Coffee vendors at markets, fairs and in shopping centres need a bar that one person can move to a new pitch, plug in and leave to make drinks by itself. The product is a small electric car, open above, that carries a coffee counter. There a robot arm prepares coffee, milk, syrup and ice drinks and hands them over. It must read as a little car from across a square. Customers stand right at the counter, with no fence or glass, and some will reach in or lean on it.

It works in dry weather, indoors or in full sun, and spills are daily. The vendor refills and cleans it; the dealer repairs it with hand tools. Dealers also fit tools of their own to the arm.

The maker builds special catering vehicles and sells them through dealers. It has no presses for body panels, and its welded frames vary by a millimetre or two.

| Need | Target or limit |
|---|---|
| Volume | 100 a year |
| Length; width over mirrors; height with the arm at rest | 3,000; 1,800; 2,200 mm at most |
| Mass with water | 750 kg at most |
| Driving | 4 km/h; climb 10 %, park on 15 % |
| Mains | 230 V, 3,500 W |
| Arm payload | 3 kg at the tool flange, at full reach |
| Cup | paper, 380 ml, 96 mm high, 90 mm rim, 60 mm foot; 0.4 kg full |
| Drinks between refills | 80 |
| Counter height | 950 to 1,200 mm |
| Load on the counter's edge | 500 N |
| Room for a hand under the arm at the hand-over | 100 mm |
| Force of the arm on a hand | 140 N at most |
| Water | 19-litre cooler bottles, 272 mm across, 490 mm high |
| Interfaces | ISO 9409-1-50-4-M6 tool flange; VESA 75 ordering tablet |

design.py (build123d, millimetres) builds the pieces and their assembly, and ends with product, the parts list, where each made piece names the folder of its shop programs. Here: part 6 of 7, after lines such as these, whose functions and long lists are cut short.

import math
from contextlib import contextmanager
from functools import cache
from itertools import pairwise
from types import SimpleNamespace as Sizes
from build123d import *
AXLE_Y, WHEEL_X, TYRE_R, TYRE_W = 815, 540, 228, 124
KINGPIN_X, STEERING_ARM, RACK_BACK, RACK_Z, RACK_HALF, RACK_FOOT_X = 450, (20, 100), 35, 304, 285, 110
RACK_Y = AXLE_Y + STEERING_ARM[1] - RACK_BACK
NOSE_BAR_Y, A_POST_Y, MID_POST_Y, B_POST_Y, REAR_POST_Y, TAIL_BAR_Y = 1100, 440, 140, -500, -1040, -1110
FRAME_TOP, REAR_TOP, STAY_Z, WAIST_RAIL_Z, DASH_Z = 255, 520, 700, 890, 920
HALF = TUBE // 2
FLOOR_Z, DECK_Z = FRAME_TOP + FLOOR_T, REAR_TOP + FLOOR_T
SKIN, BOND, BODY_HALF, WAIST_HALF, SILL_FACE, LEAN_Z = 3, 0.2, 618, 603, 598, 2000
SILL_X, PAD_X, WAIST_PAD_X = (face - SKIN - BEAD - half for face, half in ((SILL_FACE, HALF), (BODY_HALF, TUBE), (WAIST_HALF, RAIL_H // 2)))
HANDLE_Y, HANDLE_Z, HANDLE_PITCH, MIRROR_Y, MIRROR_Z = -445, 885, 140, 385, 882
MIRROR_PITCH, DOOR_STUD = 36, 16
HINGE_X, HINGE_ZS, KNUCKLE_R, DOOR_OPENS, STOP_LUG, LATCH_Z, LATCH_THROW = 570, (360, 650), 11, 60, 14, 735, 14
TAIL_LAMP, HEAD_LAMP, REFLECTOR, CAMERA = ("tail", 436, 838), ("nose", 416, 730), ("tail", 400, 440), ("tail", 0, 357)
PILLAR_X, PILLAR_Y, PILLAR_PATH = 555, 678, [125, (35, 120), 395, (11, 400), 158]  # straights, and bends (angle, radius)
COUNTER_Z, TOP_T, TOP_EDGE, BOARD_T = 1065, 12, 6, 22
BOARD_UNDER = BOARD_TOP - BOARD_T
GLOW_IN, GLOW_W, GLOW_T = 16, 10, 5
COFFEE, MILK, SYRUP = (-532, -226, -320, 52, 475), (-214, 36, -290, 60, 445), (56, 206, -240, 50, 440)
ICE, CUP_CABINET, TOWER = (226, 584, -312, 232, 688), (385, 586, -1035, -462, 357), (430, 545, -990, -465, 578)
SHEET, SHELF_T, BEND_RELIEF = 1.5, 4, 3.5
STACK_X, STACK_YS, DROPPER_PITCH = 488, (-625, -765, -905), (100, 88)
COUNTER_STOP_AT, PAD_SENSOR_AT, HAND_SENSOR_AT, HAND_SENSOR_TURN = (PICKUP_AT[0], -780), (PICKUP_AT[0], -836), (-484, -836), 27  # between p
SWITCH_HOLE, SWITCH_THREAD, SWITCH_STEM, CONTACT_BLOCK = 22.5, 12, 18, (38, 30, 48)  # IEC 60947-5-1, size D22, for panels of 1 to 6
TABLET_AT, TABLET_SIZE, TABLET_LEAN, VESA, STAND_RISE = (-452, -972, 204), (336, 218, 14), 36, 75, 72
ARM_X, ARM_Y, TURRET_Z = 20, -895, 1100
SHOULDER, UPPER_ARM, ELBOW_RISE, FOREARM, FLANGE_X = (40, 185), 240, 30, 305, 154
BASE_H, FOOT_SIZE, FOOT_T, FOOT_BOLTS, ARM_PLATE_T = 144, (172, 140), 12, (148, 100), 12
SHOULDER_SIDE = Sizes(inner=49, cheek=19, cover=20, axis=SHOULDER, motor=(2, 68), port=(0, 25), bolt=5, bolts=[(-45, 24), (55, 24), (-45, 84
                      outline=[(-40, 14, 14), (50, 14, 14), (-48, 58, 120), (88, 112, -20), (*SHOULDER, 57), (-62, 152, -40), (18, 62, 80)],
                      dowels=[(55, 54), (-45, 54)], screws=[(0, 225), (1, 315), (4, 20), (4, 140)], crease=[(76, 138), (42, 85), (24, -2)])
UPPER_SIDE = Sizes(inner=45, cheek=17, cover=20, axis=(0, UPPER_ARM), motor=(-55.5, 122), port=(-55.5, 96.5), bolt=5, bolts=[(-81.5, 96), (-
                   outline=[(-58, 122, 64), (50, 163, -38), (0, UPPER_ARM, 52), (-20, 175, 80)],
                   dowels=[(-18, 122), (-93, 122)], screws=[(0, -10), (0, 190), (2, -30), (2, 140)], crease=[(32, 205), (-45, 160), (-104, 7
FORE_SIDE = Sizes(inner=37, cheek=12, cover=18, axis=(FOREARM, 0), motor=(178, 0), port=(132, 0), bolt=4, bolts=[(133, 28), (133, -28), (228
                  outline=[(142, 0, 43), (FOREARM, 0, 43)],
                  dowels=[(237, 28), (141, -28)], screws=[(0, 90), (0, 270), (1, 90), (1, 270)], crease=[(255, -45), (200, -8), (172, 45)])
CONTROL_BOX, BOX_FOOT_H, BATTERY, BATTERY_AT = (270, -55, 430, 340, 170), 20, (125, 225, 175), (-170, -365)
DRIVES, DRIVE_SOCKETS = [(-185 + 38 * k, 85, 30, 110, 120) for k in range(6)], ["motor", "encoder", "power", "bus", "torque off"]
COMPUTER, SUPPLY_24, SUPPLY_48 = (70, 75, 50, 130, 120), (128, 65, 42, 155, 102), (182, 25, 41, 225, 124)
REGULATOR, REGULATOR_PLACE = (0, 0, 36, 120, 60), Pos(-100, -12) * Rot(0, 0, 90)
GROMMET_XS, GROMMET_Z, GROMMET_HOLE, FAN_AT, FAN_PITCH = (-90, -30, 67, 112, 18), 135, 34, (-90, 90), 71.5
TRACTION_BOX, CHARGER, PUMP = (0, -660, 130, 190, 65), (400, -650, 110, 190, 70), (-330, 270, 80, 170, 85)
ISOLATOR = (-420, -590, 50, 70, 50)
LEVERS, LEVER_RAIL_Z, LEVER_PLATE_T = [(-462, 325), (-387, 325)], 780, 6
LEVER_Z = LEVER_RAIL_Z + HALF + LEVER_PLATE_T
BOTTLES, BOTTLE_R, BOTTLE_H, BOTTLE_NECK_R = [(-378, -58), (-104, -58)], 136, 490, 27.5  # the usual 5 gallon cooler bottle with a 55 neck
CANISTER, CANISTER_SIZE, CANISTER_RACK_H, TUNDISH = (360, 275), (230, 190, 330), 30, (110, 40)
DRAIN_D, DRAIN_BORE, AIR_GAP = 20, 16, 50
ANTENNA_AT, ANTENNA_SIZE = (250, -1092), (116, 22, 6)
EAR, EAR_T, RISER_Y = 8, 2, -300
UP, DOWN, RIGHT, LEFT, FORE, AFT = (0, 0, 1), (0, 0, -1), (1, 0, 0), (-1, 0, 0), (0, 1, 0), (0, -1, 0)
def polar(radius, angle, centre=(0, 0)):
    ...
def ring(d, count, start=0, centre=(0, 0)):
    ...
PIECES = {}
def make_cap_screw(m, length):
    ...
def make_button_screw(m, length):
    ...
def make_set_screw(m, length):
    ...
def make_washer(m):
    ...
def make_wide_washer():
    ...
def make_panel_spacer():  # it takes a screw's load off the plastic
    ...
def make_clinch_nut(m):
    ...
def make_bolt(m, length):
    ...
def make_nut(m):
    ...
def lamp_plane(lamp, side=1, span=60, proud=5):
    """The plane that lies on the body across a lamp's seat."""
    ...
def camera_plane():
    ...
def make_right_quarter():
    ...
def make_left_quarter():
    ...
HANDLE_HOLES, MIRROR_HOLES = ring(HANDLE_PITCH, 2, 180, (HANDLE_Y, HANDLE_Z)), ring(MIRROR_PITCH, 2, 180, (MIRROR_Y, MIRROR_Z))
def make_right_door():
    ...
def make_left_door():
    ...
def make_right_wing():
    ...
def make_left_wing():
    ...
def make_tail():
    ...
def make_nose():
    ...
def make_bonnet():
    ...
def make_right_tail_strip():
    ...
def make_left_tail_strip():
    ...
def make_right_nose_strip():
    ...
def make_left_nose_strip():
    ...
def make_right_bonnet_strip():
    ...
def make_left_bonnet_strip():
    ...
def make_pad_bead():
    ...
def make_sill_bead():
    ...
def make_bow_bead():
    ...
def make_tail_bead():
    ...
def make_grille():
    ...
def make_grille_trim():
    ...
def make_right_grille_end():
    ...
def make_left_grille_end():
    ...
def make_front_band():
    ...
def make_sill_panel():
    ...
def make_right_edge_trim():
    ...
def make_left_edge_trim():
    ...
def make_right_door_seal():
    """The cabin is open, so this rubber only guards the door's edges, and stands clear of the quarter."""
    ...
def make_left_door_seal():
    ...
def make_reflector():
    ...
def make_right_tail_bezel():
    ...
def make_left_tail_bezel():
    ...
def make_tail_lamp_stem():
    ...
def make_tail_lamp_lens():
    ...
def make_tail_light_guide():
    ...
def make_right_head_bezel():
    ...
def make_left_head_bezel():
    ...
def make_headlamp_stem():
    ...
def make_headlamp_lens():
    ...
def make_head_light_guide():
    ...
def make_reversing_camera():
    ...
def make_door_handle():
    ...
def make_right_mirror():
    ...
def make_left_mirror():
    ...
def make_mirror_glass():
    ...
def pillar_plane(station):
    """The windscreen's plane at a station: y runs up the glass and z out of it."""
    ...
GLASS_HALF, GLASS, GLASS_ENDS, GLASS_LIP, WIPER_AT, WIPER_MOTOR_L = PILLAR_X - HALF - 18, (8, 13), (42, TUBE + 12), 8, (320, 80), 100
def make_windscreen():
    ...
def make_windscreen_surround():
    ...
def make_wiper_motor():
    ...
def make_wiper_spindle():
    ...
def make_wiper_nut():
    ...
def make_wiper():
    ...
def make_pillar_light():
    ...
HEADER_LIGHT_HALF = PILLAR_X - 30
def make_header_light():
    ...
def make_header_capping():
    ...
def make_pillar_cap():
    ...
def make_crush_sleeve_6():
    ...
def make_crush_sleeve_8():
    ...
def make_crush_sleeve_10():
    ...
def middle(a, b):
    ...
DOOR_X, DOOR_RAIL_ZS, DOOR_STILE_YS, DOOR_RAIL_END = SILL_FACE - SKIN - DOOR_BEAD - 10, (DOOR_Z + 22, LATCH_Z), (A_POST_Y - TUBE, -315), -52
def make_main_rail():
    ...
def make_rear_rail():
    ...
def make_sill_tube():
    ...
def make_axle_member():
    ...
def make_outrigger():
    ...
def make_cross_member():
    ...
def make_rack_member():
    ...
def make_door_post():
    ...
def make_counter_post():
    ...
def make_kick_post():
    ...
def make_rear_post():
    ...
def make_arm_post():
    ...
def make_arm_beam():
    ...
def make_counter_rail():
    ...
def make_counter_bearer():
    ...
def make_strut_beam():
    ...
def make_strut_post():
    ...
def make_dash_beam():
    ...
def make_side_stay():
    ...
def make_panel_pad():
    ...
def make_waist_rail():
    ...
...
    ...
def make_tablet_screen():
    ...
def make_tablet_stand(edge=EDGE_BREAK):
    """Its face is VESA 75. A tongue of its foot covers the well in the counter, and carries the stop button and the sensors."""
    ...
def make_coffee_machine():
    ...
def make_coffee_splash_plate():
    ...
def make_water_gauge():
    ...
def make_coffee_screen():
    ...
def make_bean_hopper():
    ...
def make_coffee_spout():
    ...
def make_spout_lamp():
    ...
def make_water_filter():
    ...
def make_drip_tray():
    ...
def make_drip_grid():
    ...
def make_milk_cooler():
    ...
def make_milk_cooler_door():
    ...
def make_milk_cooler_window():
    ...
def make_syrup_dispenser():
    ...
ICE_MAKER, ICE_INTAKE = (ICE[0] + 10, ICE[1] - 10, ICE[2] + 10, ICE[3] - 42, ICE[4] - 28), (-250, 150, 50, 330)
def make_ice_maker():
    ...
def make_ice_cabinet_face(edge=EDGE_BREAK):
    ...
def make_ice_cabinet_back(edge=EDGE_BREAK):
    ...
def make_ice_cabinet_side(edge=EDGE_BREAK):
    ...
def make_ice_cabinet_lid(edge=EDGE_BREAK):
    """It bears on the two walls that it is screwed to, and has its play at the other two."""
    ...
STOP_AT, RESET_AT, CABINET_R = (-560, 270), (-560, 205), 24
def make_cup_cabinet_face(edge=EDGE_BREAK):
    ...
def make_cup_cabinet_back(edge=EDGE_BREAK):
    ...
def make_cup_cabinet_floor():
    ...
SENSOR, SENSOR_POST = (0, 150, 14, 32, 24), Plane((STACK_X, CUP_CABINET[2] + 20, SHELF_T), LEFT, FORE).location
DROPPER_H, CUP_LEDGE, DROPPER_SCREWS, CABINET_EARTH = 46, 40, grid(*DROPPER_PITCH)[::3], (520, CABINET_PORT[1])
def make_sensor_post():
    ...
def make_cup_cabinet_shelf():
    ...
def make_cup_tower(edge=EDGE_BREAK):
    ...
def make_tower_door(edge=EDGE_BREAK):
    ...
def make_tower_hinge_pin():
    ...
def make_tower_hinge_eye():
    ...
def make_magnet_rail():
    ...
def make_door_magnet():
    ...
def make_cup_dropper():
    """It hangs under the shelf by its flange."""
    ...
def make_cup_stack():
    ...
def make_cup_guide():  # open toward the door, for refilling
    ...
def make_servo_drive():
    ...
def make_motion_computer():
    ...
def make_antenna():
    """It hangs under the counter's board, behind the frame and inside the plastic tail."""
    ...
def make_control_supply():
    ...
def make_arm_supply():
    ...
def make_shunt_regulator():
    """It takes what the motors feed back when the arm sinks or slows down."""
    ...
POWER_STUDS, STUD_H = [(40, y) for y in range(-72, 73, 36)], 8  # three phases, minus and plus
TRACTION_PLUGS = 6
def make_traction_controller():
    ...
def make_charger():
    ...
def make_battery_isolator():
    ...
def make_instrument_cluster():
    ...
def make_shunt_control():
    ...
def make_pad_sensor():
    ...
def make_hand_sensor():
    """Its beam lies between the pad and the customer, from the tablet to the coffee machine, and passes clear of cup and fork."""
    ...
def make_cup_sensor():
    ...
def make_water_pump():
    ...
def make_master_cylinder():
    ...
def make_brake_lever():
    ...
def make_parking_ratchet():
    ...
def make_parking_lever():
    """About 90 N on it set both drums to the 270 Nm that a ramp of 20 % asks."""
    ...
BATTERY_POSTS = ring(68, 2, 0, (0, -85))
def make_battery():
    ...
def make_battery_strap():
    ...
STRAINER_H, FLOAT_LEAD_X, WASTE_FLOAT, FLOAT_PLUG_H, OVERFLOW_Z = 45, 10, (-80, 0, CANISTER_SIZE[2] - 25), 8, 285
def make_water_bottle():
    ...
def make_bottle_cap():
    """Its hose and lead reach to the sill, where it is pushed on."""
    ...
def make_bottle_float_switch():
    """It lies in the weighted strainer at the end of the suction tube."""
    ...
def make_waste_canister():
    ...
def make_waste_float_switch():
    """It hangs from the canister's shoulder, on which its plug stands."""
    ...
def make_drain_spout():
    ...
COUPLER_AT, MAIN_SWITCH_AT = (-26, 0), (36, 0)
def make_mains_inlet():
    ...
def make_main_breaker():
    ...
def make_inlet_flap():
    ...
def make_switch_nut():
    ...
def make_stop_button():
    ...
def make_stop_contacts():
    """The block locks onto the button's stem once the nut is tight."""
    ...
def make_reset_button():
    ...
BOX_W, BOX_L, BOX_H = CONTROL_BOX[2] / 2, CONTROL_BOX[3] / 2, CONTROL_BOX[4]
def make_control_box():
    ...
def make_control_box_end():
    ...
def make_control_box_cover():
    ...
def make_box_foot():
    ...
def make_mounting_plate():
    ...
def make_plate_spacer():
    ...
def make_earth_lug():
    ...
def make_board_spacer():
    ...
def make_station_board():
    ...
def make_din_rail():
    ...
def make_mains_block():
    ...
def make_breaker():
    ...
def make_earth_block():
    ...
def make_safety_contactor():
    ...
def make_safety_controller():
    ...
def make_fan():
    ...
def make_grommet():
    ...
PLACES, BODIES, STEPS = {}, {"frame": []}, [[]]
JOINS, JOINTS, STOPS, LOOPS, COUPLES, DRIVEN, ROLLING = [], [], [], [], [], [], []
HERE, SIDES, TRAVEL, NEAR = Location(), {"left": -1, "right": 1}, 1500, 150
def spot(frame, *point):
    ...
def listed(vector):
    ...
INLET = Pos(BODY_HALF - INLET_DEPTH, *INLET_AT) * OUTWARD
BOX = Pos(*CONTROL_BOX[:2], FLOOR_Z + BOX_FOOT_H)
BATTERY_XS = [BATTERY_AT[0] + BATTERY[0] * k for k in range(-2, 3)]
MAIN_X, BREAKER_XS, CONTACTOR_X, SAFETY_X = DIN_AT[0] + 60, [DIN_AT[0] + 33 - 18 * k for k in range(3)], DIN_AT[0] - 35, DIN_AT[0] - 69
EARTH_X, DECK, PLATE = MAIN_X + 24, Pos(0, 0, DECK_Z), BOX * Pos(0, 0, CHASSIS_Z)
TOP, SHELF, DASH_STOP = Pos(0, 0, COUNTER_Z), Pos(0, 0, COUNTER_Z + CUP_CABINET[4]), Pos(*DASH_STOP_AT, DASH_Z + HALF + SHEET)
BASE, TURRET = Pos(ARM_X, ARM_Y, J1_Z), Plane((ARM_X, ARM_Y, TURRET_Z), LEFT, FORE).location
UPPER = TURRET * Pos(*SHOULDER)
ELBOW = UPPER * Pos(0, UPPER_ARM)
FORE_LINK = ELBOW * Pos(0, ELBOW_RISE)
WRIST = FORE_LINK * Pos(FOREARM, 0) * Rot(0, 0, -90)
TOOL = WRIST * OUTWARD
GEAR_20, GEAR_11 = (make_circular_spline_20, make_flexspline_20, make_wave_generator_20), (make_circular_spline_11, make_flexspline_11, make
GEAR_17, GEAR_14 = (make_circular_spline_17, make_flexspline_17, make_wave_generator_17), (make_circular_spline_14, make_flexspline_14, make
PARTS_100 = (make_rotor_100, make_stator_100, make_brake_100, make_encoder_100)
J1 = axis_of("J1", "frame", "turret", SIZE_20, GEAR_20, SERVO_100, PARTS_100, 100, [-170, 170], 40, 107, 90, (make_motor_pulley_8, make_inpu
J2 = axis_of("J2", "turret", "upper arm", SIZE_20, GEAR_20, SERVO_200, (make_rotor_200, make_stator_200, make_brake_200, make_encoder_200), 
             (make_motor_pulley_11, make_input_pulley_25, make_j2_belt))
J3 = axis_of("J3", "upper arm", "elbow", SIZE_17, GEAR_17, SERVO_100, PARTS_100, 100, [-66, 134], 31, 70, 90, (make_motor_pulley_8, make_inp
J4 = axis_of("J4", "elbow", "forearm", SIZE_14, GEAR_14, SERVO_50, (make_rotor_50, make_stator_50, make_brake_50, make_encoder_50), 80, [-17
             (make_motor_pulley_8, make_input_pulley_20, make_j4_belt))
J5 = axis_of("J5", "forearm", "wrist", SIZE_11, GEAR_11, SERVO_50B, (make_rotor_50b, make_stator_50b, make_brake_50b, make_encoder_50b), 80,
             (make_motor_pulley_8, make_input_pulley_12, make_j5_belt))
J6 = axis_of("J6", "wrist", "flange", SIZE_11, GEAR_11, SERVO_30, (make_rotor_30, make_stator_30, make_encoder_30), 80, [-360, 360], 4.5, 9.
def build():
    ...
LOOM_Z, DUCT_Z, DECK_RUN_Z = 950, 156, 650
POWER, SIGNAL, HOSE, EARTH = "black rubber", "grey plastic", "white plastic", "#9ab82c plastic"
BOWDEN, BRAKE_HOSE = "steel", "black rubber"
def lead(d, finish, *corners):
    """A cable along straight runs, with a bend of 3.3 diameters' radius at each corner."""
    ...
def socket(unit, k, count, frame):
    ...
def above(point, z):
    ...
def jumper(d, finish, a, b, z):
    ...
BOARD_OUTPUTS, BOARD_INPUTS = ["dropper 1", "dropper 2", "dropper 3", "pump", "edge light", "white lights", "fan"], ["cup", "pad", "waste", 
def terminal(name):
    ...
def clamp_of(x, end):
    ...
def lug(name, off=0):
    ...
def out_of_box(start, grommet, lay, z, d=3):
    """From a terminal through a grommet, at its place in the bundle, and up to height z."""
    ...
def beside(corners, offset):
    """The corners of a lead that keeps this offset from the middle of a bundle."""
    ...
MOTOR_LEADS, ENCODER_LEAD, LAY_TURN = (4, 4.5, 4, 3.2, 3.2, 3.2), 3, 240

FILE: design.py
def arm_cables():
    def on(body, frame, *points):
        return [(body, spot(frame, *p)) for p in points]

    def last_bend(j, way):
        """Into the motor's socket, at one side of it."""
        if j is J4:
            return on(j.on, j.socket, (30, -25, 9 + 1.6 * way), (30, 0, 9 + 1.6 * way), (16, 0, 9 + 1.6 * way))
        behind = {"J2": [-12], "J3": [-14], "J5": [-7], "J6": []}[j.name]
        return on(j.on, j.socket, *[(0, 2.2 * way, z) if j is J5 else (4 * way, 3, z) for z in (*behind, 4)])

    shoulder, upper, fore, foot = SHOULDER_SIDE, UPPER_SIDE, FORE_SIDE, -BASE_H - FOOT_T
    stretches = [on("frame", BASE, (0, 0, -70), (0, 0, -45)) + on("turret", TURRET, (*shoulder.port, 0), (*shoulder.port, -73)),
                 on("turret", TURRET, (*shoulder.axis, -73)) + on("upper arm", UPPER, (0, 0, 0), (*upper.port, 0), (*upper.port, -69)),
                 on("upper arm", UPPER, (*upper.axis, -69)) + on("elbow", ELBOW, (0, 0, -25)),
                 on("elbow", ELBOW, (-6, ELBOW_RISE, -25), (-6, ELBOW_RISE, 0)) + on("forearm", FORE_LINK, (*fore.port, 0), (*fore.port, -58)),
                 on("forearm", FORE_LINK, (*fore.axis, -58)) + on("wrist", WRIST, (0, 0, 0))]
    lays = iter([polar(6.7, LAY_TURN + 26), polar(6.2, LAY_TURN - 26), (0, 0), *ring(7.4, 7, LAY_TURN)])
    leads = []
    for k, (j, motor_lead, drive) in enumerate(zip((J1, J2, J3, J4, J5, J6), MOTOR_LEADS, DRIVES)):
        for n, (d, sheathed, finish, way) in enumerate(((motor_lead, 6, POWER, 1), (ENCODER_LEAD, 4, SIGNAL, -1))):
            if j is J1:
                start, end = spot(BASE, *BASE_SOCKETS[n], foot + SOCKET_ENDS[1]) - Vector(0, 13 * way), spot(j.socket, 16, -3 * way, 9)
                leads.append(lead(d, finish, start, above(start, end.Z), end - Vector(10, 0), end))
            else:
                bend = last_bend(j, way)
                bundle = on("frame", BASE, (*BASE_SOCKETS[n], foot + SOCKET_ENDS[1]), (*BASE_SOCKETS[n], -115)) + sum(stretches[:k], [])
                leads.append(lead(d, finish, *beside(bundle + bend, Vector(next(lays)))[:len(bundle)], *bend))
            lay = polar(20 / (1 + n) / 2, 60 * k + 30 * n)
            plug, z = spot(BASE, *BASE_SOCKETS[n], foot + SOCKET_ENDS[0]) + Vector(lay), DECK_RUN_Z + 60 + lay[1]
            leads.append(lead(sheathed, finish, *out_of_box(socket(drive, n, len(DRIVE_SOCKETS), PLATE), 0, lay, z, sheathed), above(plug, z), plug))
    return leads


def box_cables():
    def through_drives(d, finish, source, name, dy=0):
        plugs = [socket(drive, DRIVE_SOCKETS.index(name), len(DRIVE_SOCKETS), PLATE) + Vector(0, dy) for drive in DRIVES[::-1]]
        return [jumper(d, finish, a, b, duct - 6) for a, b in pairwise([source, *plugs])]

    duct = BOX.position.Z + DUCT_Z
    power_out, brakes_out, brakes_in, power_in = (clamp_of(CONTACTOR_X + dx, 1) for dx in (-15, -5, 5, 15))
    torque_off, safe_bus, safety_feed = (clamp_of(SAFETY_X + dx, 1) for dx in (-7, 0, 7))
    feeds, low_volts = [clamp_of(x, 1) for x in BREAKER_XS], socket(SUPPLY_24, 1, 2, PLATE)
    poles = (Vector(-4.5, -3), Vector(4.5, 3))  # live and neutral, single cores of 4 mm2
    leads = [jumper(4, POWER, clamp_of(MAIN_X, 1) + pole, feed + pole, duct - 70 + 5 * k) for k, feed in enumerate(feeds) for pole in poles]
    block_out = clamp_of(EARTH_X, 1)
    leads += [jumper(3, EARTH, clamp_of(EARTH_X, -1), lug("plate"), duct - 70), lead(3, EARTH, block_out, above(block_out, lug("box").Z), lug("box", 30), lug("box"))]
    leads.append(jumper(3, EARTH, clamp_of(EARTH_X, 0), lug("cover"), duct - 40))
    leads += [jumper(5, POWER, clamp_of(BREAKER_XS[2], -1), socket(unit, 0, 2, PLATE), duct) for unit in (SUPPLY_24, SUPPLY_48)]
    leads.append(jumper(5, POWER, socket(SUPPLY_48, 1, 2, PLATE), power_in, duct))
    leads += [jumper(4, POWER, low_volts, load, duct + 6) for load in (socket(COMPUTER, 2, 4, PLATE), terminal("supply"), brakes_in, safety_feed)]
    leads += through_drives(5, POWER, power_out, "power", -5) + through_drives(4, POWER, brakes_out, "power") + through_drives(4, POWER, low_volts, "power", 5)
    rail_end = socket(DRIVES[0], DRIVE_SOCKETS.index("power"), len(DRIVE_SOCKETS), PLATE) + Vector(0, -5)
    leads.append(jumper(5, POWER, rail_end, socket(REGULATOR, 0, 1, PLATE * REGULATOR_PLACE), duct))
    leads += through_drives(4, SIGNAL, socket(COMPUTER, 3, 4, PLATE), "bus") + through_drives(3, SIGNAL, torque_off, "torque off")
    leads += [jumper(4, SIGNAL, safe_bus, socket(COMPUTER, 3, 4, PLATE) - Vector(0, 5), duct), jumper(3, SIGNAL, clamp_of(SAFETY_X + 7, -1) + Vector(0, 6), clamp_of(CONTACTOR_X, -1), duct - 70)]
    fan = spot(BOX, FAN_AT[0], BOX_L + 3, FAN_AT[1])
    return leads + [jumper(3, SIGNAL, socket(COMPUTER, 1, 4, PLATE), terminal("bus"), duct), lead(3, POWER, terminal("fan"), above(terminal("fan"), fan.Z), fan + Vector(0, -230), fan)]


def up_to(at, z, lay=(0, 0), top=12):
    end = Vector(at[0] + lay[0], at[1] + lay[1], COUNTER_Z + top)
    return [above(end, z), end]


def strainer(bottle):
    return Vector(*bottle, FLOOR_Z + 2 + STRAINER_H)


def bar_cables():
    inlet, charger, enable = spot(INLET, MAIN_SWITCH_AT[0], 35, 0), socket(CHARGER, 2, 3, DECK), socket(CHARGER, 1, 3, DECK)
    feed = out_of_box(clamp_of(MAIN_X, -1), 3, (0, 0), inlet.Z)
    leads = [lead(13, POWER, *feed, (feed[-1].X, inlet.Y, inlet.Z), inlet),
             lead(8, POWER, *out_of_box(clamp_of(BREAKER_XS[1], -1), 2, (0, 0), LOOM_Z), *up_to(port(COFFEE), LOOM_Z, (0, -10))),
             lead(6, POWER, *out_of_box(clamp_of(BREAKER_XS[2], -1), 2, (-8, 0), DECK_RUN_Z), above(charger, DECK_RUN_Z), charger)]
    for k, (box, lay) in enumerate(zip((MILK, SYRUP, ICE_MAKER), ((4, -7), (4, 7), (8, 0))), 1):
        leads.append(lead(6, POWER, *out_of_box(clamp_of(BREAKER_XS[0], -1), 2, lay, LOOM_Z - 10 * k), *up_to(port(box), LOOM_Z - 10 * k, (0, -10))))
    lays, plug_z = ring(19, 12), CUP_CABINET[4] - SHELF_T - DROPPER_H
    earth_pin = spot(INLET, COUPLER_AT[0], -35, 0)
    bond = out_of_box(clamp_of(EARTH_X, -1), 3, (9, 0), earth_pin.Z)
    over_lug = Vector(lug("frame").X, earth_pin.Y - 5, earth_pin.Z)
    leads += [lead(4, EARTH, *bond, (bond[-1].X, earth_pin.Y, earth_pin.Z), earth_pin), lead(4, EARTH, earth_pin - Vector(0, 5), over_lug, above(lug("frame"), earth_pin.Z), lug("frame")),
              lead(3, EARTH, lug("frame"), above(lug("frame"), LOOM_Z - 24), *up_to(CABINET_PORT, LOOM_Z - 24, top=plug_z - 30), lug("cabinet", 30), lug("cabinet"))]

    def into_cabinet(start, lay, top, grommet=1):
        rise = up_to(CABINET_PORT, LOOM_Z + lay[1], lay, top)
        return [*out_of_box(start, grommet, lay, rise[0].Z), rise[0] - Vector(120, 0), *rise]

    for k, y in enumerate(STACK_YS):
        plug = spot(TOP, CABINET_PORT[0] + lays[k + 2][0], y, plug_z)
        leads.append(lead(3, POWER, *into_cabinet(terminal(f"dropper {k + 1}"), lays[k + 2], plug_z - 16), plug - Vector(0, 0, 16), plug))
    sensor = spot(TOP * SENSOR_POST, -SENSOR[2] / 2, SENSOR[1], SENSOR[4] / 2)
    leads.append(lead(3, SIGNAL, *into_cabinet(terminal("cup"), lays[9], sensor.Z - COUNTER_Z), (CABINET_PORT[0], sensor.Y, sensor.Z), sensor))
    for dx, lay in ((-7, lays[5]), (-3, lays[8])):
        leads.append(lead(3, POWER, *into_cabinet(clamp_of(SAFETY_X + dx, -1), lay, STOP_AT[1]), spot(TOP, CABINET_PORT[0] + lay[0], STOP_AT[0] - CONTACT_BLOCK[0] / 2, STOP_AT[1])))
    reset = spot(TOP, CUP_CABINET[1] - SWITCH_STEM, *RESET_AT)
    leads.append(lead(3, SIGNAL, *into_cabinet(clamp_of(SAFETY_X + 2, -1), lays[7], RESET_AT[1], 4), (CABINET_PORT[0] + lays[7][0], reset.Y, reset.Z), reset))
    for d, start, at, lay, z in ((3, terminal("pad"), PAD_SENSOR_AT, lays[0], LOOM_Z + 26), (4, clamp_of(SAFETY_X + 7, -1), HAND_SENSOR_AT, (0, 0), LOOM_Z + 31)):
        leads.append(lead(d, SIGNAL, *out_of_box(start, 4, lay, z, d), (at[0] + 120, B_POST_Y, z), (at[0] + 120, at[1] - 30, z), *up_to(at, z, top=SHELF_T - SWITCH_STEM)))
    floats = [Vector(*CANISTER, FLOOR_Z + FLOAT_PLUG_H) + Vector(WASTE_FLOAT), *(strainer(at) + Vector(FLOAT_LEAD_X, 0) for at in BOTTLES)]
    for name, plug, lay in zip(BOARD_INPUTS[2:], floats, lays[3::3]):
        z = LOOM_Z - 110 + lay[1] / 2
        leads.append(lead(3, SIGNAL, *out_of_box(terminal(name), 4, lay, z), above(plug, z), plug))
    bus = [up_to(port(box), LOOM_Z, (10, -7))[1] for box in (ICE_MAKER, SYRUP, COFFEE)]
    leads.append(lead(3, SIGNAL, *out_of_box(socket(COMPUTER, 1, 4, PLATE), 1, lays[0], LOOM_Z + 40), above(bus[0], LOOM_Z + 40), bus[0]))
    leads += [jumper(3, SIGNAL, a, b, LOOM_Z + 45) for a, b in pairwise(bus)]
    leads.append(lead(3, SIGNAL, *out_of_box(terminal("bus"), 4, lays[10], DECK_RUN_Z - 10), above(enable, DECK_RUN_Z - 10), enable))
    coax = out_of_box(socket(COMPUTER, 0, 4, PLATE) + Vector(0, 5), 4, lays[11], LOOM_Z - 35)
    leads.append(lead(3, SIGNAL, *coax, *up_to(ANTENNA_AT, coax[-1].Z, top=BOARD_UNDER - ANTENNA_SIZE[2])))
    screen = TABLET_AT[2] + (TABLET_PORT[0] - TABLET_AT[0]) / math.tan(math.radians(TABLET_LEAN))
    pump, glow = Vector(*PUMP[:2], FLOOR_Z + PUMP[4] - 8), (SILL_X + 4, MID_POST_Y - 60)
    leads += [lead(5, SIGNAL, *out_of_box(socket(COMPUTER, 0, 4, PLATE), 1, (0, 0), LOOM_Z + 20), (TABLET_PORT[0], B_POST_Y, LOOM_Z + 20), *up_to(TABLET_PORT, LOOM_Z + 20, top=screen)),
              lead(3, POWER, *out_of_box(terminal("pump"), 1, lays[10], LOOM_Z - 100), above(pump, LOOM_Z - 100), pump),
              lead(3, POWER, *out_of_box(terminal("edge light"), 1, lays[11], LOOM_Z + 12), *up_to(GLOW_PORT, LOOM_Z + 12, top=-GLOW_T)),
              lead(3, POWER, *out_of_box(terminal("white lights"), 1, lays[6], LOOM_Z + 16), *up_to(glow, LOOM_Z + 16, top=BOARD_UNDER - 16))]
    for s, lay in zip(SIDES.values(), lays[1::6]):
        strip_end = [spot(pillar_plane(4).location, -s * (PILLAR_X - 6), y, -HALF - 4) for y in (35, 60)]
        leads.append(lead(3, POWER, *out_of_box(terminal("white lights"), 1, lay, LOOM_Z - 70), (s * (PILLAR_X - 6), MID_POST_Y - 80, LOOM_Z - 70), above(strip_end[0], LOOM_Z - 70), *strip_end))
    return leads + [lead(3, POWER, *[spot(pillar_plane(10).location, x, -28, -HALF - 4) for x in (PILLAR_X - 14, HEADER_LIGHT_HALF)])]


def stop_cables():
    """From button to button: the arm's two channels, which begin at the cup cabinet, and the car's loop, which begins at the dashboard."""
    leads, (_, width, depth), under_dash = [], CONTACT_BLOCK, LEVER_RAIL_Z - 10
    for off in (-4, 0, 4):
        cabinet, counter = spot(TOP, CABINET_PORT[0] + off, STOP_AT[0], STOP_AT[1] - width / 2), spot(TOP, *COUNTER_STOP_AT, SHELF_T - depth)
        down, z, inward = Vector(cabinet.X, CABINET_PORT[1] + 15, cabinet.Z - 25), LOOM_Z - 20 - off, counter + Vector(10, off)
        leads.append(lead(3, POWER, cabinet, above(cabinet, down.Z), down, above(down, z), (ARM_X + 200, inward.Y, z), above(inward, z), inward))
        onward, dash = counter + Vector(off - 10, 0), spot(DASH_STOP, off, -6, -depth)
        drop = Vector(onward.X, MID_POST_Y - HALF, LOOM_Z + 25)
        leads.append(lead(3, POWER, onward, above(onward, drop.Z), drop, above(drop, under_dash), above(dash, under_dash), dash))
    return leads


def car_cables():
    # Battery links and the motor's phases are single cores of 16 mm2
    posts = [Vector(x + u, BATTERY_AT[1] + v, FLOOR_Z + BATTERY[2] + STUD_H) for x in BATTERY_XS for u, v in BATTERY_POSTS[::-1]]
    plugs, lamp_run = [socket(TRACTION_BOX, k, TRACTION_PLUGS, DECK) for k in range(TRACTION_PLUGS)], DECK_RUN_Z - 25
    *phases, minus, plus = (spot(DECK * Pos(*TRACTION_BOX[:2]), *p, TRACTION_BOX[4] + STUD_H) for p in POWER_STUDS)
    leads = [jumper(8, POWER, a, b, a.Z + 30) for a, b in zip(posts[1::2], posts[2::2])]
    fused = [socket(ISOLATOR, k, 2, DECK) for k in range(2)]
    leads += [jumper(8, "red plastic", posts[0], fused[1], DECK_RUN_Z - 45), jumper(8, "red plastic", fused[0], plus, DECK_RUN_Z), jumper(8, POWER, posts[-1], minus, DECK_RUN_Z + 10),
              jumper(6, POWER, socket(CHARGER, 0, 3, DECK), plugs[2], DECK_RUN_Z + 45)]
    for k, (d, start, lay) in enumerate(zip((8, 8, 8, 6), [*phases, plugs[0]], ring(14, 4, 90, DECK_CABLES))):  # the fourth lead serves the motor's Hall sensors and brake
        leads.append(jumper(d, POWER, start, Vector(*lay, TYRE_R + MOTOR_AT[1] + 20), DECK_RUN_Z - 10 + 10 * k))
    for end in [lamp_plane(TAIL_LAMP, s).location for s in SIDES.values()] + [camera_plane().location]:
        behind = spot(end, 0, 0, -70)
        edge = Vector(math.copysign(150, behind.X), TAIL_BAR_Y - 45, lamp_run)
        leads.append(lead(4, POWER, plugs[1], above(plugs[1], lamp_run), edge, above(edge, behind.Z), behind, spot(end, 0, 0, -18)))
    forward = [plugs[3], above(plugs[3], lamp_run), (110, RISER_Y, lamp_run), (110, A_POST_Y + 60, lamp_run)]
    for s in SIDES.values():
        end = lamp_plane(HEAD_LAMP, s).location
        leads.append(lead(4, POWER, *forward[:-1], (110, RACK_Y, lamp_run), spot(end, 0, 0, -70), spot(end, 0, 0, -18)))
    cluster = Vector(CLUSTER_PORT[0], CLUSTER[1] + CLUSTER[3] / 2, DASH_Z + 40)
    throttle, rise = Vector(SHUNT_CONTROL[0] + 20, SHUNT_CONTROL[1] + SHUNT_CONTROL[3] / 2, cluster.Z), Vector(CLUSTER_PORT[0] - 6, CLUSTER_PORT[1], cluster.Z)
    leads += [lead(4, SIGNAL, *forward, (*CLUSTER_PORT, lamp_run), (*CLUSTER_PORT, cluster.Z), cluster),
              lead(4, SIGNAL, plugs[4], above(plugs[4], lamp_run), *forward[2:], above(rise, lamp_run), rise, (throttle.X, rise.Y, rise.Z), throttle)]
    stop = spot(DASH_STOP, 0, 6, -CONTACT_BLOCK[2])
    leads.append(lead(4, POWER, plugs[5], above(plugs[5], lamp_run), *forward[2:], above(stop, lamp_run), stop))
    wiper = [spot(pillar_plane(4).location * Pos(*WIPER_AT, GLASS[0] - 16), -WIPER_MOTOR_L - off, 0, 0) for off in (40, 0)]
    return leads + [lead(3, POWER, cluster + Vector(-20, 0, 20), cluster + Vector(-20, 20, 20), *wiper)]


def to_rear_axle(finish, *corners):
    """From its last corner it drops, and runs back under the floor."""
    x, y, _ = corners[-1]
    axle, under = Vector(x, 28 - AXLE_Y, TYRE_R), FRAME_TOP - 46
    return lead(5, finish, *corners, (x, y, under), (x, -600, under), axle + Vector(0, 60), axle)

def bowden_cables():
    leads, (button_y, z), latch_y = [to_rear_axle(BOWDEN, (*LEVERS[1], LEVER_Z))], HANDLE_HOLES[0], HANDLE_Y + 25
    for side, s in SIDES.items():
        x = s * (DOOR_X - 18)
        corners = [(x, latch_y, LATCH_Z + 13), (x, latch_y, LATCH_Z + 40), (x, button_y, z - 50), (x, button_y, z), (s * (WAIST_HALF - DOOR_STUD), button_y, z)]
        leads.append(lead(3, BOWDEN, *[(f"{side} door", p) for p in corners]))
    return leads


def hoses():
    # Water runs from the bottles through the pump to coffee machine and ice maker, milk to the coffee machine, and brake fluid to calipers and drums.
    # The two drains have a bore of 16, fall 1 in 6 or more all the way, and end in the open, 50 over the tundish and 135 over the canister's overflow, which runs through the floor.
    head, z = Vector(PUMP[0], PUMP[1] - PUMP[3] / 2 + 25, FLOOR_Z + PUMP[4]), LOOM_Z - 150
    leads = [jumper(8, HOSE, strainer(at), head + Vector(-20, dy), z) for at, dy in zip(BOTTLES, (-10, 10))]
    for box, dy, rise, spout in zip((COFFEE, ICE_MAKER), (-10, 10), (60, 20), SPOUTS):
        leads.append(jumper(8, HOSE, head + Vector(20, dy), up_to(port(box), z, (-10, 4))[1], z + rise))
        leads.append(lead(DRAIN_D, HOSE, (*spout, SPOUT_Z + 30), (*spout, z), *up_to(port(box), LOOM_Z, (8, 10))))
    spigot = Vector(CANISTER[0], CANISTER[1] + CANISTER_SIZE[1] / 2, FLOOR_Z + OVERFLOW_Z)
    leads.append(lead(10, HOSE, spigot, (*OVERFLOW_AT, spigot.Z), (*OVERFLOW_AT, FRAME_TOP)))
    for x, y, rise in ((MILK[1] - 30, -60, 48), (middle(*MILK[:2]), -40, 42)):
        foot, inlet = spot(TOP, x, y, MILK[4]), spot(TOP, COFFEE[1], y, COFFEE[4] - 10)
        leads.append(lead(6, HOSE, foot, foot + Vector(0, 0, rise), inlet + Vector(25, 0), inlet))
    pipe_x, pipe_z = -160, RACK_Z + 60
    main = [(*LEVERS[0], LEVER_Z), (*LEVERS[0], pipe_z), (pipe_x, A_POST_Y - HALF, pipe_z)]
    for side, s in SIDES.items():
        caliper = Vector(s * (KINGPIN_X + 38), AXLE_Y - 77, TYRE_R + 30)
        leads.append(lead(5, BRAKE_HOSE, *main, (pipe_x, 690, pipe_z), (s * 330, 690, pipe_z), (f"{side} strut", above(caliper, pipe_z) - Vector(s * 25, 0)), (f"{side} strut", caliper)))
    return leads + [to_rear_axle(BRAKE_HOSE, *main, (pipe_x, 775, pipe_z))]


def cables():
    return arm_cables() + box_cables() + bar_cables() + stop_cables() + car_cables() + bowden_cables() + hoses()


def placed(name, piece):
    return [place * piece for place in PLACES[name]]


if __name__ == "__main__":
    build()
    assembly = Compound(children=[
        *placed("Axle member", make_axle_member()),  # Axle member
        *placed("Main rail", make_main_rail()),  # Main rail
        *placed("Outrigger", make_outrigger()),  # Outrigger
        *placed("Sill tube", make_sill_tube()),  # Sill tube
        *placed("Wishbone bracket", make_wishbone_bracket()),  # Wishbone bracket
        *placed("Pivot lug", make_pivot_lug()),  # Pivot lug
        *placed("Cross member", make_cross_member()),  # Cross member
        *placed("Rack member", make_rack_member()),  # Rack member
        *placed("Crush sleeve 8", make_crush_sleeve_8()),  # Crush sleeve 8
        *placed("Nose bracket", make_nose_bracket()),  # Nose bracket
        *placed("Floor pan", make_floor_pan()),  # Floor pan
        *placed("Clinch nut M4", make_clinch_nut(4)),  # Clinch nut M4
        *placed("Battery kerb", make_battery_kerb()),  # Battery kerb
        *placed("Bottle rack", make_bottle_rack()),  # Bottle rack
        *placed("Canister rack", make_canister_rack()),  # Canister rack
        *placed("Cable ladder", make_cable_ladder()),  # Cable ladder
        *placed("Kick post", make_kick_post()),  # Kick post
        *placed("Rear rail", make_rear_rail()),  # Rear rail
        *placed("Door post", make_door_post()),  # Door post
        *placed("Counter post", make_counter_post()),  # Counter post
        *placed("Splash panel", make_splash_panel()),  # Splash panel
        *placed("Strut post", make_strut_post()),  # Strut post
        *placed("Side stay", make_side_stay()),  # Side stay
        *placed("Panel pad", make_panel_pad()),  # Panel pad
        *placed("Latch keeper", make_latch_keeper()),  # Latch keeper
        *placed("Inlet bar", make_inlet_bar()),  # Inlet bar
        *placed("Drain bracket", make_drain_bracket()),  # Drain bracket
        *placed("Lever rail", make_lever_rail()),  # Lever rail
        *placed("Lever plate", make_lever_plate()),  # Lever plate
        *placed("Kick panel", make_kick_panel()),  # Kick panel
        *placed("Rear deck", make_rear_deck()),  # Rear deck
        *placed("Tail bracket", make_tail_bracket()),  # Tail bracket
        *placed("Arm post", make_arm_post()),  # Arm post
        *placed("Damper lug", make_damper_lug()),  # Damper lug
        *placed("Arm beam", make_arm_beam()),  # Arm beam
        *placed("Arm plate", make_arm_plate()),  # Arm plate
        *placed("Strut beam", make_strut_beam()),  # Strut beam
        *placed("Crush sleeve 10", make_crush_sleeve_10()),  # Crush sleeve 10
        *placed("Bonnet rib", make_bonnet_rib()),  # Bonnet rib
        *placed("Bonnet bow", make_bonnet_bow()),  # Bonnet bow
        *placed("Dash beam", make_dash_beam()),  # Dash beam
        *placed("Dashboard", make_dashboard()),  # Dashboard
        *placed("Rear post", make_rear_post()),  # Rear post
        *placed("Waist rail", make_waist_rail()),  # Waist rail
        *placed("Waist pad", make_waist_pad()),  # Waist pad
        *placed("Counter rail", make_counter_rail()),  # Counter rail
        *placed("Crush sleeve 6", make_crush_sleeve_6()),  # Crush sleeve 6
        *placed("Windscreen pillar", make_windscreen_pillar()),  # Windscreen pillar
        *placed("Pillar sail", make_pillar_sail()),  # Pillar sail
        *placed("Counter bearer", make_counter_bearer()),  # Counter bearer
        *placed("Tail stay", make_tail_stay()),  # Tail stay
        *placed("Windscreen header", make_windscreen_header()),  # Windscreen header
        *placed("Door bottom rail", make_door_bottom_rail()),  # Door bottom rail
        *placed("Door stile", make_door_stile()),  # Door stile
        *placed("Door waist rail", make_door_waist_rail()),  # Door waist rail
        *placed("Handle plate", make_handle_plate()),  # Handle plate
        *placed("Mirror plate", make_mirror_plate()),  # Mirror plate
        *placed("Door hinge pin", make_door_hinge_pin()),  # Door hinge pin
        *placed("Door hinge eye", make_door_hinge_eye()),  # Door hinge eye
        *placed("Latch case", make_latch_case()),  # Latch case
        *placed("Latch bolt", make_latch_bolt()),  # Latch bolt
        *placed("Pillar light", make_pillar_light()),  # Pillar light
        *placed("Pillar cap", make_pillar_cap()),  # Pillar cap
        *placed("Header light", make_header_light()),  # Header light
        *placed("Axle housing", make_axle_housing()),  # Axle housing
        *placed("Half shaft", make_half_shaft()),  # Half shaft
        *placed("Traction motor", make_traction_motor()),  # Traction motor
        *placed("Traction brake", make_traction_brake()),  # Traction brake
        *placed("Eye shim", make_eye_shim()),  # Eye shim
        *placed("Bolt M10x75", make_bolt(10, 75)),  # Bolt M10x75
        *placed("Nut M10", make_nut(10)),  # Nut M10
        *placed("Rear damper", make_rear_damper()),  # Rear damper
        *placed("Bolt M10x65", make_bolt(10, 65)),  # Bolt M10x65
        *placed("Strut mount", make_strut_mount()),  # Strut mount
        *placed("Left strut", make_left_strut()),  # Left strut
        *placed("Front hub", make_front_hub()),  # Front hub
        *placed("Bolt M10x55", make_bolt(10, 55)),  # Bolt M10x55
        *placed("Wishbone", make_wishbone()),  # Wishbone
        *placed("Wishbone stud", make_wishbone_stud()),  # Wishbone stud
        *placed("Bolt M10x190", make_bolt(10, 190)),  # Bolt M10x190
        *placed("Bolt M8x55", make_bolt(8, 55)),  # Bolt M8x55
        *placed("Nut M8", make_nut(8)),  # Nut M8
        *placed("Right strut", make_right_strut()),  # Right strut
        *placed("Rack housing", make_rack_housing()),  # Rack housing
        *placed("Rack bar", make_rack_bar()),  # Rack bar
        *placed("Steering pinion", make_steering_pinion()),  # Steering pinion
        *placed("Tie rod", make_tie_rod()),  # Tie rod
        *placed("Tie rod stud", make_tie_rod_stud()),  # Tie rod stud
        *placed("Column jacket", make_column_jacket()),  # Column jacket
        *placed("Column shaft", make_column_shaft()),  # Column shaft
        *placed("Steering wheel", make_steering_wheel()),  # Steering wheel
        *placed("Wheel", make_wheel()),  # Wheel
        *placed("Tyre", make_tyre()),  # Tyre
        *placed("Centre cap", make_centre_cap()),  # Centre cap
        *placed("Wheel nut", make_wheel_nut()),  # Wheel nut
        *placed("Box foot", make_box_foot()),  # Box foot
        *placed("Control box", make_control_box()),  # Control box
        *placed("Control box end", make_control_box_end()),  # Control box end
        *placed("Plate spacer", make_plate_spacer()),  # Plate spacer
        *placed("Mounting plate", make_mounting_plate()),  # Mounting plate
        *placed("Servo drive", make_servo_drive()),  # Servo drive
        *placed("Cap screw M4x8", make_cap_screw(4, 8)),  # Cap screw M4x8
        *placed("Motion computer", make_motion_computer()),  # Motion computer
        *placed("Control supply", make_control_supply()),  # Control supply
        *placed("Arm supply", make_arm_supply()),  # Arm supply
        *placed("Shunt regulator", make_shunt_regulator()),  # Shunt regulator
        *placed("Din rail", make_din_rail()),  # Din rail
        *placed("Cap screw M4x6", make_cap_screw(4, 6)),  # Cap screw M4x6
        *placed("Earth lug", make_earth_lug()),  # Earth lug
        *placed("Earth block", make_earth_block()),  # Earth block
        *placed("Mains block", make_mains_block()),  # Mains block
        *placed("Breaker", make_breaker()),  # Breaker
        *placed("Safety contactor", make_safety_contactor()),  # Safety contactor
        *placed("Safety controller", make_safety_controller()),  # Safety controller
        *placed("Board spacer", make_board_spacer()),  # Board spacer
        *placed("Station board", make_station_board()),  # Station board
        *placed("Cap screw M3x16", make_cap_screw(3, 16)),  # Cap screw M3x16
        *placed("Grommet", make_grommet()),  # Grommet
        *placed("Fan", make_fan()),  # Fan
        *placed("Cap screw M4x30", make_cap_screw(4, 30)),  # Cap screw M4x30
        *placed("Cap screw M4x40", make_cap_screw(4, 40)),  # Cap screw M4x40
        *placed("Control box cover", make_control_box_cover()),  # Control box cover
        *placed("Battery", make_battery()),  # Battery
        *placed("Battery strap", make_battery_strap()),  # Battery strap
        *placed("Master cylinder", make_master_cylinder()),  # Master cylinder
        *placed("Brake lever", make_brake_lever()),  # Brake lever
        *placed("Parking ratchet", make_parking_ratchet()),  # Parking ratchet
        *placed("Parking lever", make_parking_lever()),  # Parking lever
        *placed("Bolt M8x20", make_bolt(8, 20)),  # Bolt M8x20
        *placed("Washer M8", make_washer(8)),  # Washer M8
        *placed("Cap screw M6x10", make_cap_screw(6, 10)),  # Cap screw M6x10
        *placed("Water pump", make_water_pump()),  # Water pump
        *placed("Water bottle", make_water_bottle()),  # Water bottle
        *placed("Bottle cap", make_bottle_cap()),  # Bottle cap
        *placed("Bottle float switch", make_bottle_float_switch()),  # Bottle float switch
        *placed("Bottle gate", make_bottle_gate()),  # Bottle gate
        *placed("Drain spout", make_drain_spout()),  # Drain spout
        *placed("Waste canister", make_waste_canister()),  # Waste canister
        *placed("Waste float switch", make_waste_float_switch()),  # Waste float switch
        *placed("Traction controller", make_traction_controller()),  # Traction controller
        *placed("Charger", make_charger()),  # Charger
        *placed("Battery isolator", make_battery_isolator()),  # Battery isolator
        *placed("Instrument cluster", make_instrument_cluster()),  # Instrument cluster
        *placed("Shunt control", make_shunt_control()),  # Shunt control
        *placed("Base housing", make_base_housing()),  # Base housing
        *placed("Dowel 4", make_dowel_4()),  # Dowel 4
        *placed("Base cap", make_base_cap()),  # Base cap
        *placed("Circular spline 20", make_circular_spline_20()),  # Circular spline 20
        *placed("Flexspline 20", make_flexspline_20()),  # Flexspline 20
        *placed("Wave generator 20", make_wave_generator_20()),  # Wave generator 20
        *placed("Cap screw M5x16", make_cap_screw(5, 16)),  # Cap screw M5x16
        *placed("Input pulley 25", make_input_pulley_25()),  # Input pulley 25
        *placed("Set screw M3x3", make_set_screw(3, 3)),  # Set screw M3x3
        *placed("Slide pillar", make_slide_pillar()),  # Slide pillar
        *placed("J1 motor slide", make_j1_motor_slide()),  # J1 motor slide
        *placed("Rotor 100", make_rotor_100()),  # Rotor 100
        *placed("Stator 100", make_stator_100()),  # Stator 100
        *placed("Brake 100", make_brake_100()),  # Brake 100
        *placed("Encoder 100", make_encoder_100()),  # Encoder 100
        *placed("Cap screw M4x12", make_cap_screw(4, 12)),  # Cap screw M4x12
        *placed("Motor pulley 8", make_motor_pulley_8()),  # Motor pulley 8
        *placed("J1 belt", make_j1_belt()),  # J1 belt
        *placed("Cap screw M5x55", make_cap_screw(5, 55)),  # Cap screw M5x55
        *placed("Cap screw M5x20", make_cap_screw(5, 20)),  # Cap screw M5x20
        *placed("Base foot", make_base_foot()),  # Base foot
        *placed("Arm connector", make_arm_connector()),  # Arm connector
        *placed("Feedback connector", make_feedback_connector()),  # Feedback connector
        *placed("Cap screw M8x25", make_cap_screw(8, 25)),  # Cap screw M8x25
        *placed("Counter board", make_counter_board()),  # Counter board
        *placed("Tee nut", make_tee_nut()),  # Tee nut
        *placed("Underlight", make_underlight()),  # Underlight
        *placed("Antenna", make_antenna()),  # Antenna
        *placed("Bolt M6x55", make_bolt(6, 55)),  # Bolt M6x55
        *placed("Counter top", make_counter_top()),  # Counter top
        *placed("Counter bed", make_counter_bed()),  # Counter bed
        *placed("Counter sleeve", make_counter_sleeve()),  # Counter sleeve
        *placed("Edge light", make_edge_light()),  # Edge light
        *placed("Light plate", make_light_plate()),  # Light plate
        *placed("Pickup pad", make_pickup_pad()),  # Pickup pad
        *placed("J1 cable tube", make_j1_cable_tube()),  # J1 cable tube
        *placed("Turret", make_turret()),  # Turret
        *placed("Tensile screw M5x16", make_cap_screw(5, 16)),  # Tensile screw M5x16
        *placed("Turret lid", make_turret_lid()),  # Turret lid
        *placed("Button screw M3x8", make_button_screw(3, 8)),  # Button screw M3x8
        *placed("Shoulder belt cheek", make_shoulder_belt_cheek()),  # Shoulder belt cheek
        *placed("Rotor 200", make_rotor_200()),  # Rotor 200
        *placed("Stator 200", make_stator_200()),  # Stator 200
        *placed("Brake 200", make_brake_200()),  # Brake 200
        *placed("Encoder 200", make_encoder_200()),  # Encoder 200
        *placed("Motor pulley 11", make_motor_pulley_11()),  # Motor pulley 11
        *placed("Cap screw M5x14", make_cap_screw(5, 14)),  # Cap screw M5x14
        *placed("J2 belt", make_j2_belt()),  # J2 belt
        *placed("Upper arm belt half", make_upper_arm_belt_half()),  # Upper arm belt half
        *placed("Tensile screw M5x14", make_cap_screw(5, 14)),  # Tensile screw M5x14
        *placed("Upper arm cable half", make_upper_arm_cable_half()),  # Upper arm cable half
        *placed("Cap screw M5x40", make_cap_screw(5, 40)),  # Cap screw M5x40
        *placed("Bearing outer ring", make_bearing_outer_ring()),  # Bearing outer ring
        *placed("Bearing inner ring", make_bearing_inner_ring()),  # Bearing inner ring
        *placed("Shoulder cable cheek", make_shoulder_cable_cheek()),  # Shoulder cable cheek
        *placed("Trunnion", make_trunnion()),  # Trunnion
        *placed("Trunnion liner", make_trunnion_liner()),  # Trunnion liner
        *placed("Cap screw M3x10", make_cap_screw(3, 10)),  # Cap screw M3x10
        *placed("Upper belt cheek", make_upper_belt_cheek()),  # Upper belt cheek
        *placed("Cap screw M4x16", make_cap_screw(4, 16)),  # Cap screw M4x16
        *placed("Circular spline 17", make_circular_spline_17()),  # Circular spline 17
        *placed("Flexspline 17", make_flexspline_17()),  # Flexspline 17
        *placed("Wave generator 17", make_wave_generator_17()),  # Wave generator 17
        *placed("Cap screw M4x14", make_cap_screw(4, 14)),  # Cap screw M4x14
        *placed("Input pulley 20", make_input_pulley_20()),  # Input pulley 20
        *placed("J3 belt", make_j3_belt()),  # J3 belt
        *placed("Elbow", make_elbow()),  # Elbow
        *placed("Tensile screw M5x12", make_cap_screw(5, 12)),  # Tensile screw M5x12
        *placed("Upper cable cheek", make_upper_cable_cheek()),  # Upper cable cheek
        *placed("Elbow nose", make_elbow_nose()),  # Elbow nose
        *placed("Circular spline 14", make_circular_spline_14()),  # Circular spline 14
        *placed("Flexspline 14", make_flexspline_14()),  # Flexspline 14
        *placed("Wave generator 14", make_wave_generator_14()),  # Wave generator 14
        *placed("J4 motor slide", make_j4_motor_slide()),  # J4 motor slide
        *placed("Rotor 50", make_rotor_50()),  # Rotor 50
        *placed("Stator 50", make_stator_50()),  # Stator 50
        *placed("Brake 50", make_brake_50()),  # Brake 50
        *placed("Encoder 50", make_encoder_50()),  # Encoder 50
        *placed("Button screw M4x12", make_button_screw(4, 12)),  # Button screw M4x12
        *placed("J4 belt", make_j4_belt()),  # J4 belt
        *placed("J4 cable tube", make_j4_cable_tube()),  # J4 cable tube
        *placed("Forearm root", make_forearm_root()),  # Forearm root
        *placed("Forearm", make_forearm()),  # Forearm
        *placed("Tensile screw M4x18", make_cap_screw(4, 18)),  # Tensile screw M4x18
        *placed("Tie eye", make_tie_eye()),  # Tie eye
        *placed("Forearm belt cheek", make_forearm_belt_cheek()),  # Forearm belt cheek
        *placed("Rotor 50b", make_rotor_50b()),  # Rotor 50b
        *placed("Stator 50b", make_stator_50b()),  # Stator 50b
        *placed("Brake 50b", make_brake_50b()),  # Brake 50b
        *placed("Encoder 50b", make_encoder_50b()),  # Encoder 50b
        *placed("Circular spline 11", make_circular_spline_11()),  # Circular spline 11
        *placed("Flexspline 11", make_flexspline_11()),  # Flexspline 11
        *placed("Wave generator 11", make_wave_generator_11()),  # Wave generator 11
        *placed("Input pulley 12", make_input_pulley_12()),  # Input pulley 12
        *placed("J5 belt", make_j5_belt()),  # J5 belt
        *placed("Wrist barrel", make_wrist_barrel()),  # Wrist barrel
        *placed("Tensile screw M3x12", make_cap_screw(3, 12)),  # Tensile screw M3x12
        *placed("Forearm cable cheek", make_forearm_cable_cheek()),  # Forearm cable cheek
        *placed("Wrist sleeve", make_wrist_sleeve()),  # Wrist sleeve
        *placed("J6 housing", make_j6_housing()),  # J6 housing
        *placed("Rotor 30", make_rotor_30()),  # Rotor 30
        *placed("Stator 30", make_stator_30()),  # Stator 30
        *placed("Encoder 30", make_encoder_30()),  # Encoder 30
        *placed("Cap screw M4x25", make_cap_screw(4, 25)),  # Cap screw M4x25
        *placed("Cap screw M3x12", make_cap_screw(3, 12)),  # Cap screw M3x12
        *placed("Button screw M3x10", make_button_screw(3, 10)),  # Button screw M3x10
        *placed("Tool flange", make_tool_flange()),  # Tool flange
        *placed("Tensile screw M3x10", make_cap_screw(3, 10)),  # Tensile screw M3x10
        *placed("Dowel 6", make_dowel_6()),  # Dowel 6
        *placed("Fork hub", make_fork_hub()),  # Fork hub
        *placed("Cup fork", make_cup_fork()),  # Cup fork
        *placed("Button screw M6x20", make_button_screw(6, 20)),  # Button screw M6x20
        *placed("Shoulder belt cover", make_shoulder_belt_cover()),  # Shoulder belt cover
        *placed("Shoulder cable cover", make_shoulder_cable_cover()),  # Shoulder cable cover
        *placed("Upper belt cover", make_upper_belt_cover()),  # Upper belt cover
        *placed("Upper cable cover", make_upper_cable_cover()),  # Upper cable cover
        *placed("Forearm belt cover", make_forearm_belt_cover()),  # Forearm belt cover
        *placed("Forearm cable cover", make_forearm_cable_cover()),  # Forearm cable cover
        *placed("Coffee machine", make_coffee_machine()),  # Coffee machine
        *placed("Water gauge", make_water_gauge()),  # Water gauge
        *placed("Coffee splash plate", make_coffee_splash_plate()),  # Coffee splash plate
        *placed("Coffee screen", make_coffee_screen()),  # Coffee screen
        *placed("Bean hopper", make_bean_hopper()),  # Bean hopper
        *placed("Coffee spout", make_coffee_spout()),  # Coffee spout
        *placed("Spout lamp", make_spout_lamp()),  # Spout lamp
        *placed("Water filter", make_water_filter()),  # Water filter
        *placed("Drip tray", make_drip_tray()),  # Drip tray
        *placed("Drip grid", make_drip_grid()),  # Drip grid
        *placed("Milk cooler", make_milk_cooler()),  # Milk cooler
        *placed("Milk cooler door", make_milk_cooler_door()),  # Milk cooler door
        *placed("Milk cooler window", make_milk_cooler_window()),  # Milk cooler window
        *placed("Syrup dispenser", make_syrup_dispenser()),  # Syrup dispenser
        *placed("Ice cabinet face", make_ice_cabinet_face()),  # Ice cabinet face
        *placed("Clinch nut M6", make_clinch_nut(6)),  # Clinch nut M6
        *placed("Ice cabinet back", make_ice_cabinet_back()),  # Ice cabinet back
        *placed("Ice maker", make_ice_maker()),  # Ice maker
        *placed("Wide washer", make_wide_washer()),  # Wide washer
        *placed("Button screw M6x50", make_button_screw(6, 50)),  # Button screw M6x50
        *placed("Ice cabinet side", make_ice_cabinet_side()),  # Ice cabinet side
        *placed("Button screw M4x8", make_button_screw(4, 8)),  # Button screw M4x8
        *placed("Ice cabinet lid", make_ice_cabinet_lid()),  # Ice cabinet lid
        *placed("Cup cabinet floor", make_cup_cabinet_floor()),  # Cup cabinet floor
        *placed("Sensor post", make_sensor_post()),  # Sensor post
        *placed("Cup cabinet face", make_cup_cabinet_face()),  # Cup cabinet face
        *placed("Cup cabinet back", make_cup_cabinet_back()),  # Cup cabinet back
        *placed("Cup cabinet shelf", make_cup_cabinet_shelf()),  # Cup cabinet shelf
        *placed("Cup tower", make_cup_tower()),  # Cup tower
        *placed("Cup guide", make_cup_guide()),  # Cup guide
        *placed("Magnet rail", make_magnet_rail()),  # Magnet rail
        *placed("Door magnet", make_door_magnet()),  # Door magnet
        *placed("Stop button", make_stop_button()),  # Stop button
        *placed("Stop contacts", make_stop_contacts()),  # Stop contacts
        *placed("Reset button", make_reset_button()),  # Reset button
        *placed("Switch nut", make_switch_nut()),  # Switch nut
        *placed("Cup sensor", make_cup_sensor()),  # Cup sensor
        *placed("Cup dropper", make_cup_dropper()),  # Cup dropper
        *placed("Cup stack", make_cup_stack()),  # Cup stack
        *placed("Tower door", make_tower_door()),  # Tower door
        *placed("Tower hinge pin", make_tower_hinge_pin()),  # Tower hinge pin
        *placed("Tower hinge eye", make_tower_hinge_eye()),  # Tower hinge eye
        *placed("Pad sensor", make_pad_sensor()),  # Pad sensor
        *placed("Hand sensor", make_hand_sensor()),  # Hand sensor
        *placed("Tablet stand", make_tablet_stand()),  # Tablet stand
        *placed("Tablet", make_tablet()),  # Tablet
        *placed("Tablet screen", make_tablet_screen()),  # Tablet screen
        *placed("Button screw M4x10", make_button_screw(4, 10)),  # Button screw M4x10
        *placed("Cup", make_cup()),  # Cup
        *placed("Cup lid", make_cup_lid()),  # Cup lid
        *placed("Sill bead", make_sill_bead()),  # Sill bead
        *placed("Pad bead", make_pad_bead()),  # Pad bead
        *placed("Left wing", make_left_wing()),  # Left wing
        *placed("Left quarter", make_left_quarter()),  # Left quarter
        *placed("Left nose strip", make_left_nose_strip()),  # Left nose strip
        *placed("Left tail strip", make_left_tail_strip()),  # Left tail strip
        *placed("Sill panel", make_sill_panel()),  # Sill panel
        *placed("Door bottom bead", make_door_bottom_bead()),  # Door bottom bead
        *placed("Door waist bead", make_door_waist_bead()),  # Door waist bead
        *placed("Left door", make_left_door()),  # Left door
        *placed("Left door seal", make_left_door_seal()),  # Left door seal
        *placed("Door handle", make_door_handle()),  # Door handle
        *placed("Left mirror", make_left_mirror()),  # Left mirror
        *placed("Mirror glass", make_mirror_glass()),  # Mirror glass
        *placed("Nut M5", make_nut(5)),  # Nut M5
        *placed("Right wing", make_right_wing()),  # Right wing
        *placed("Right quarter", make_right_quarter()),  # Right quarter
        *placed("Right nose strip", make_right_nose_strip()),  # Right nose strip
        *placed("Right tail strip", make_right_tail_strip()),  # Right tail strip
        *placed("Right door", make_right_door()),  # Right door
        *placed("Right door seal", make_right_door_seal()),  # Right door seal
        *placed("Right mirror", make_right_mirror()),  # Right mirror
        *placed("Mains inlet", make_mains_inlet()),  # Mains inlet
        *placed("Main breaker", make_main_breaker()),  # Main breaker
        *placed("Cap screw M5x10", make_cap_screw(5, 10)),  # Cap screw M5x10
        *placed("Inlet flap", make_inlet_flap()),  # Inlet flap
        *placed("Tail bead", make_tail_bead()),  # Tail bead
        *placed("Tail", make_tail()),  # Tail
        *placed("Left tail bezel", make_left_tail_bezel()),  # Left tail bezel
        *placed("Tail lamp stem", make_tail_lamp_stem()),  # Tail lamp stem
        *placed("Tail lamp lens", make_tail_lamp_lens()),  # Tail lamp lens
        *placed("Tail light guide", make_tail_light_guide()),  # Tail light guide
        *placed("Washer M10", make_washer(10)),  # Washer M10
        *placed("Right tail bezel", make_right_tail_bezel()),  # Right tail bezel
        *placed("Reversing camera", make_reversing_camera()),  # Reversing camera
        *placed("Reflector", make_reflector()),  # Reflector
        *placed("Panel spacer", make_panel_spacer()),  # Panel spacer
        *placed("Button screw M6x12", make_button_screw(6, 12)),  # Button screw M6x12
        *placed("Windscreen surround", make_windscreen_surround()),  # Windscreen surround
        *placed("Windscreen", make_windscreen()),  # Windscreen
        *placed("Wiper motor", make_wiper_motor()),  # Wiper motor
        *placed("Wiper spindle", make_wiper_spindle()),  # Wiper spindle
        *placed("Wiper nut", make_wiper_nut()),  # Wiper nut
        *placed("Wiper", make_wiper()),  # Wiper
        *placed("Header capping", make_header_capping()),  # Header capping
        *placed("Bow bead", make_bow_bead()),  # Bow bead
        *placed("Left bonnet strip", make_left_bonnet_strip()),  # Left bonnet strip
        *placed("Right bonnet strip", make_right_bonnet_strip()),  # Right bonnet strip
        *placed("Nose", make_nose()),  # Nose
        *placed("Bonnet", make_bonnet()),  # Bonnet
        *placed("Front band", make_front_band()),  # Front band
        *placed("Grille", make_grille()),  # Grille
        *placed("Grille trim", make_grille_trim()),  # Grille trim
        *placed("Left grille end", make_left_grille_end()),  # Left grille end
        *placed("Right grille end", make_right_grille_end()),  # Right grille end
        *placed("Left head bezel", make_left_head_bezel()),  # Left head bezel
        *placed("Headlamp stem", make_headlamp_stem()),  # Headlamp stem
        *placed("Headlamp lens", make_headlamp_lens()),  # Headlamp lens
        *placed("Head light guide", make_head_light_guide()),  # Head light guide
        *placed("Right head bezel", make_right_head_bezel()),  # Right head bezel
        *placed("Left edge trim", make_left_edge_trim()),  # Left edge trim
        *placed("Right edge trim", make_right_edge_trim()),  # Right edge trim
    ])

    product = {
        "name": "Mobile robotic coffee bar",
        "yearly": 100,

        "pieces": PIECES,
        "bodies": BODIES,
        "joins": JOINS,
        "joints": JOINTS,
        "stops": STOPS,
        "loops": LOOPS,
        "couples": COUPLES,
        "drives": DRIVEN,
        "tools": [{"on": "Tool flange-1", "at": listed(spot(TOOL, 0, 0, FLANGE_X)), "payload_kg": 3}],
        "carries": [{"on": ["Counter top-1"], "newtons": 500}],
        "rolls": {"along": FORE, "wheels": ROLLING},
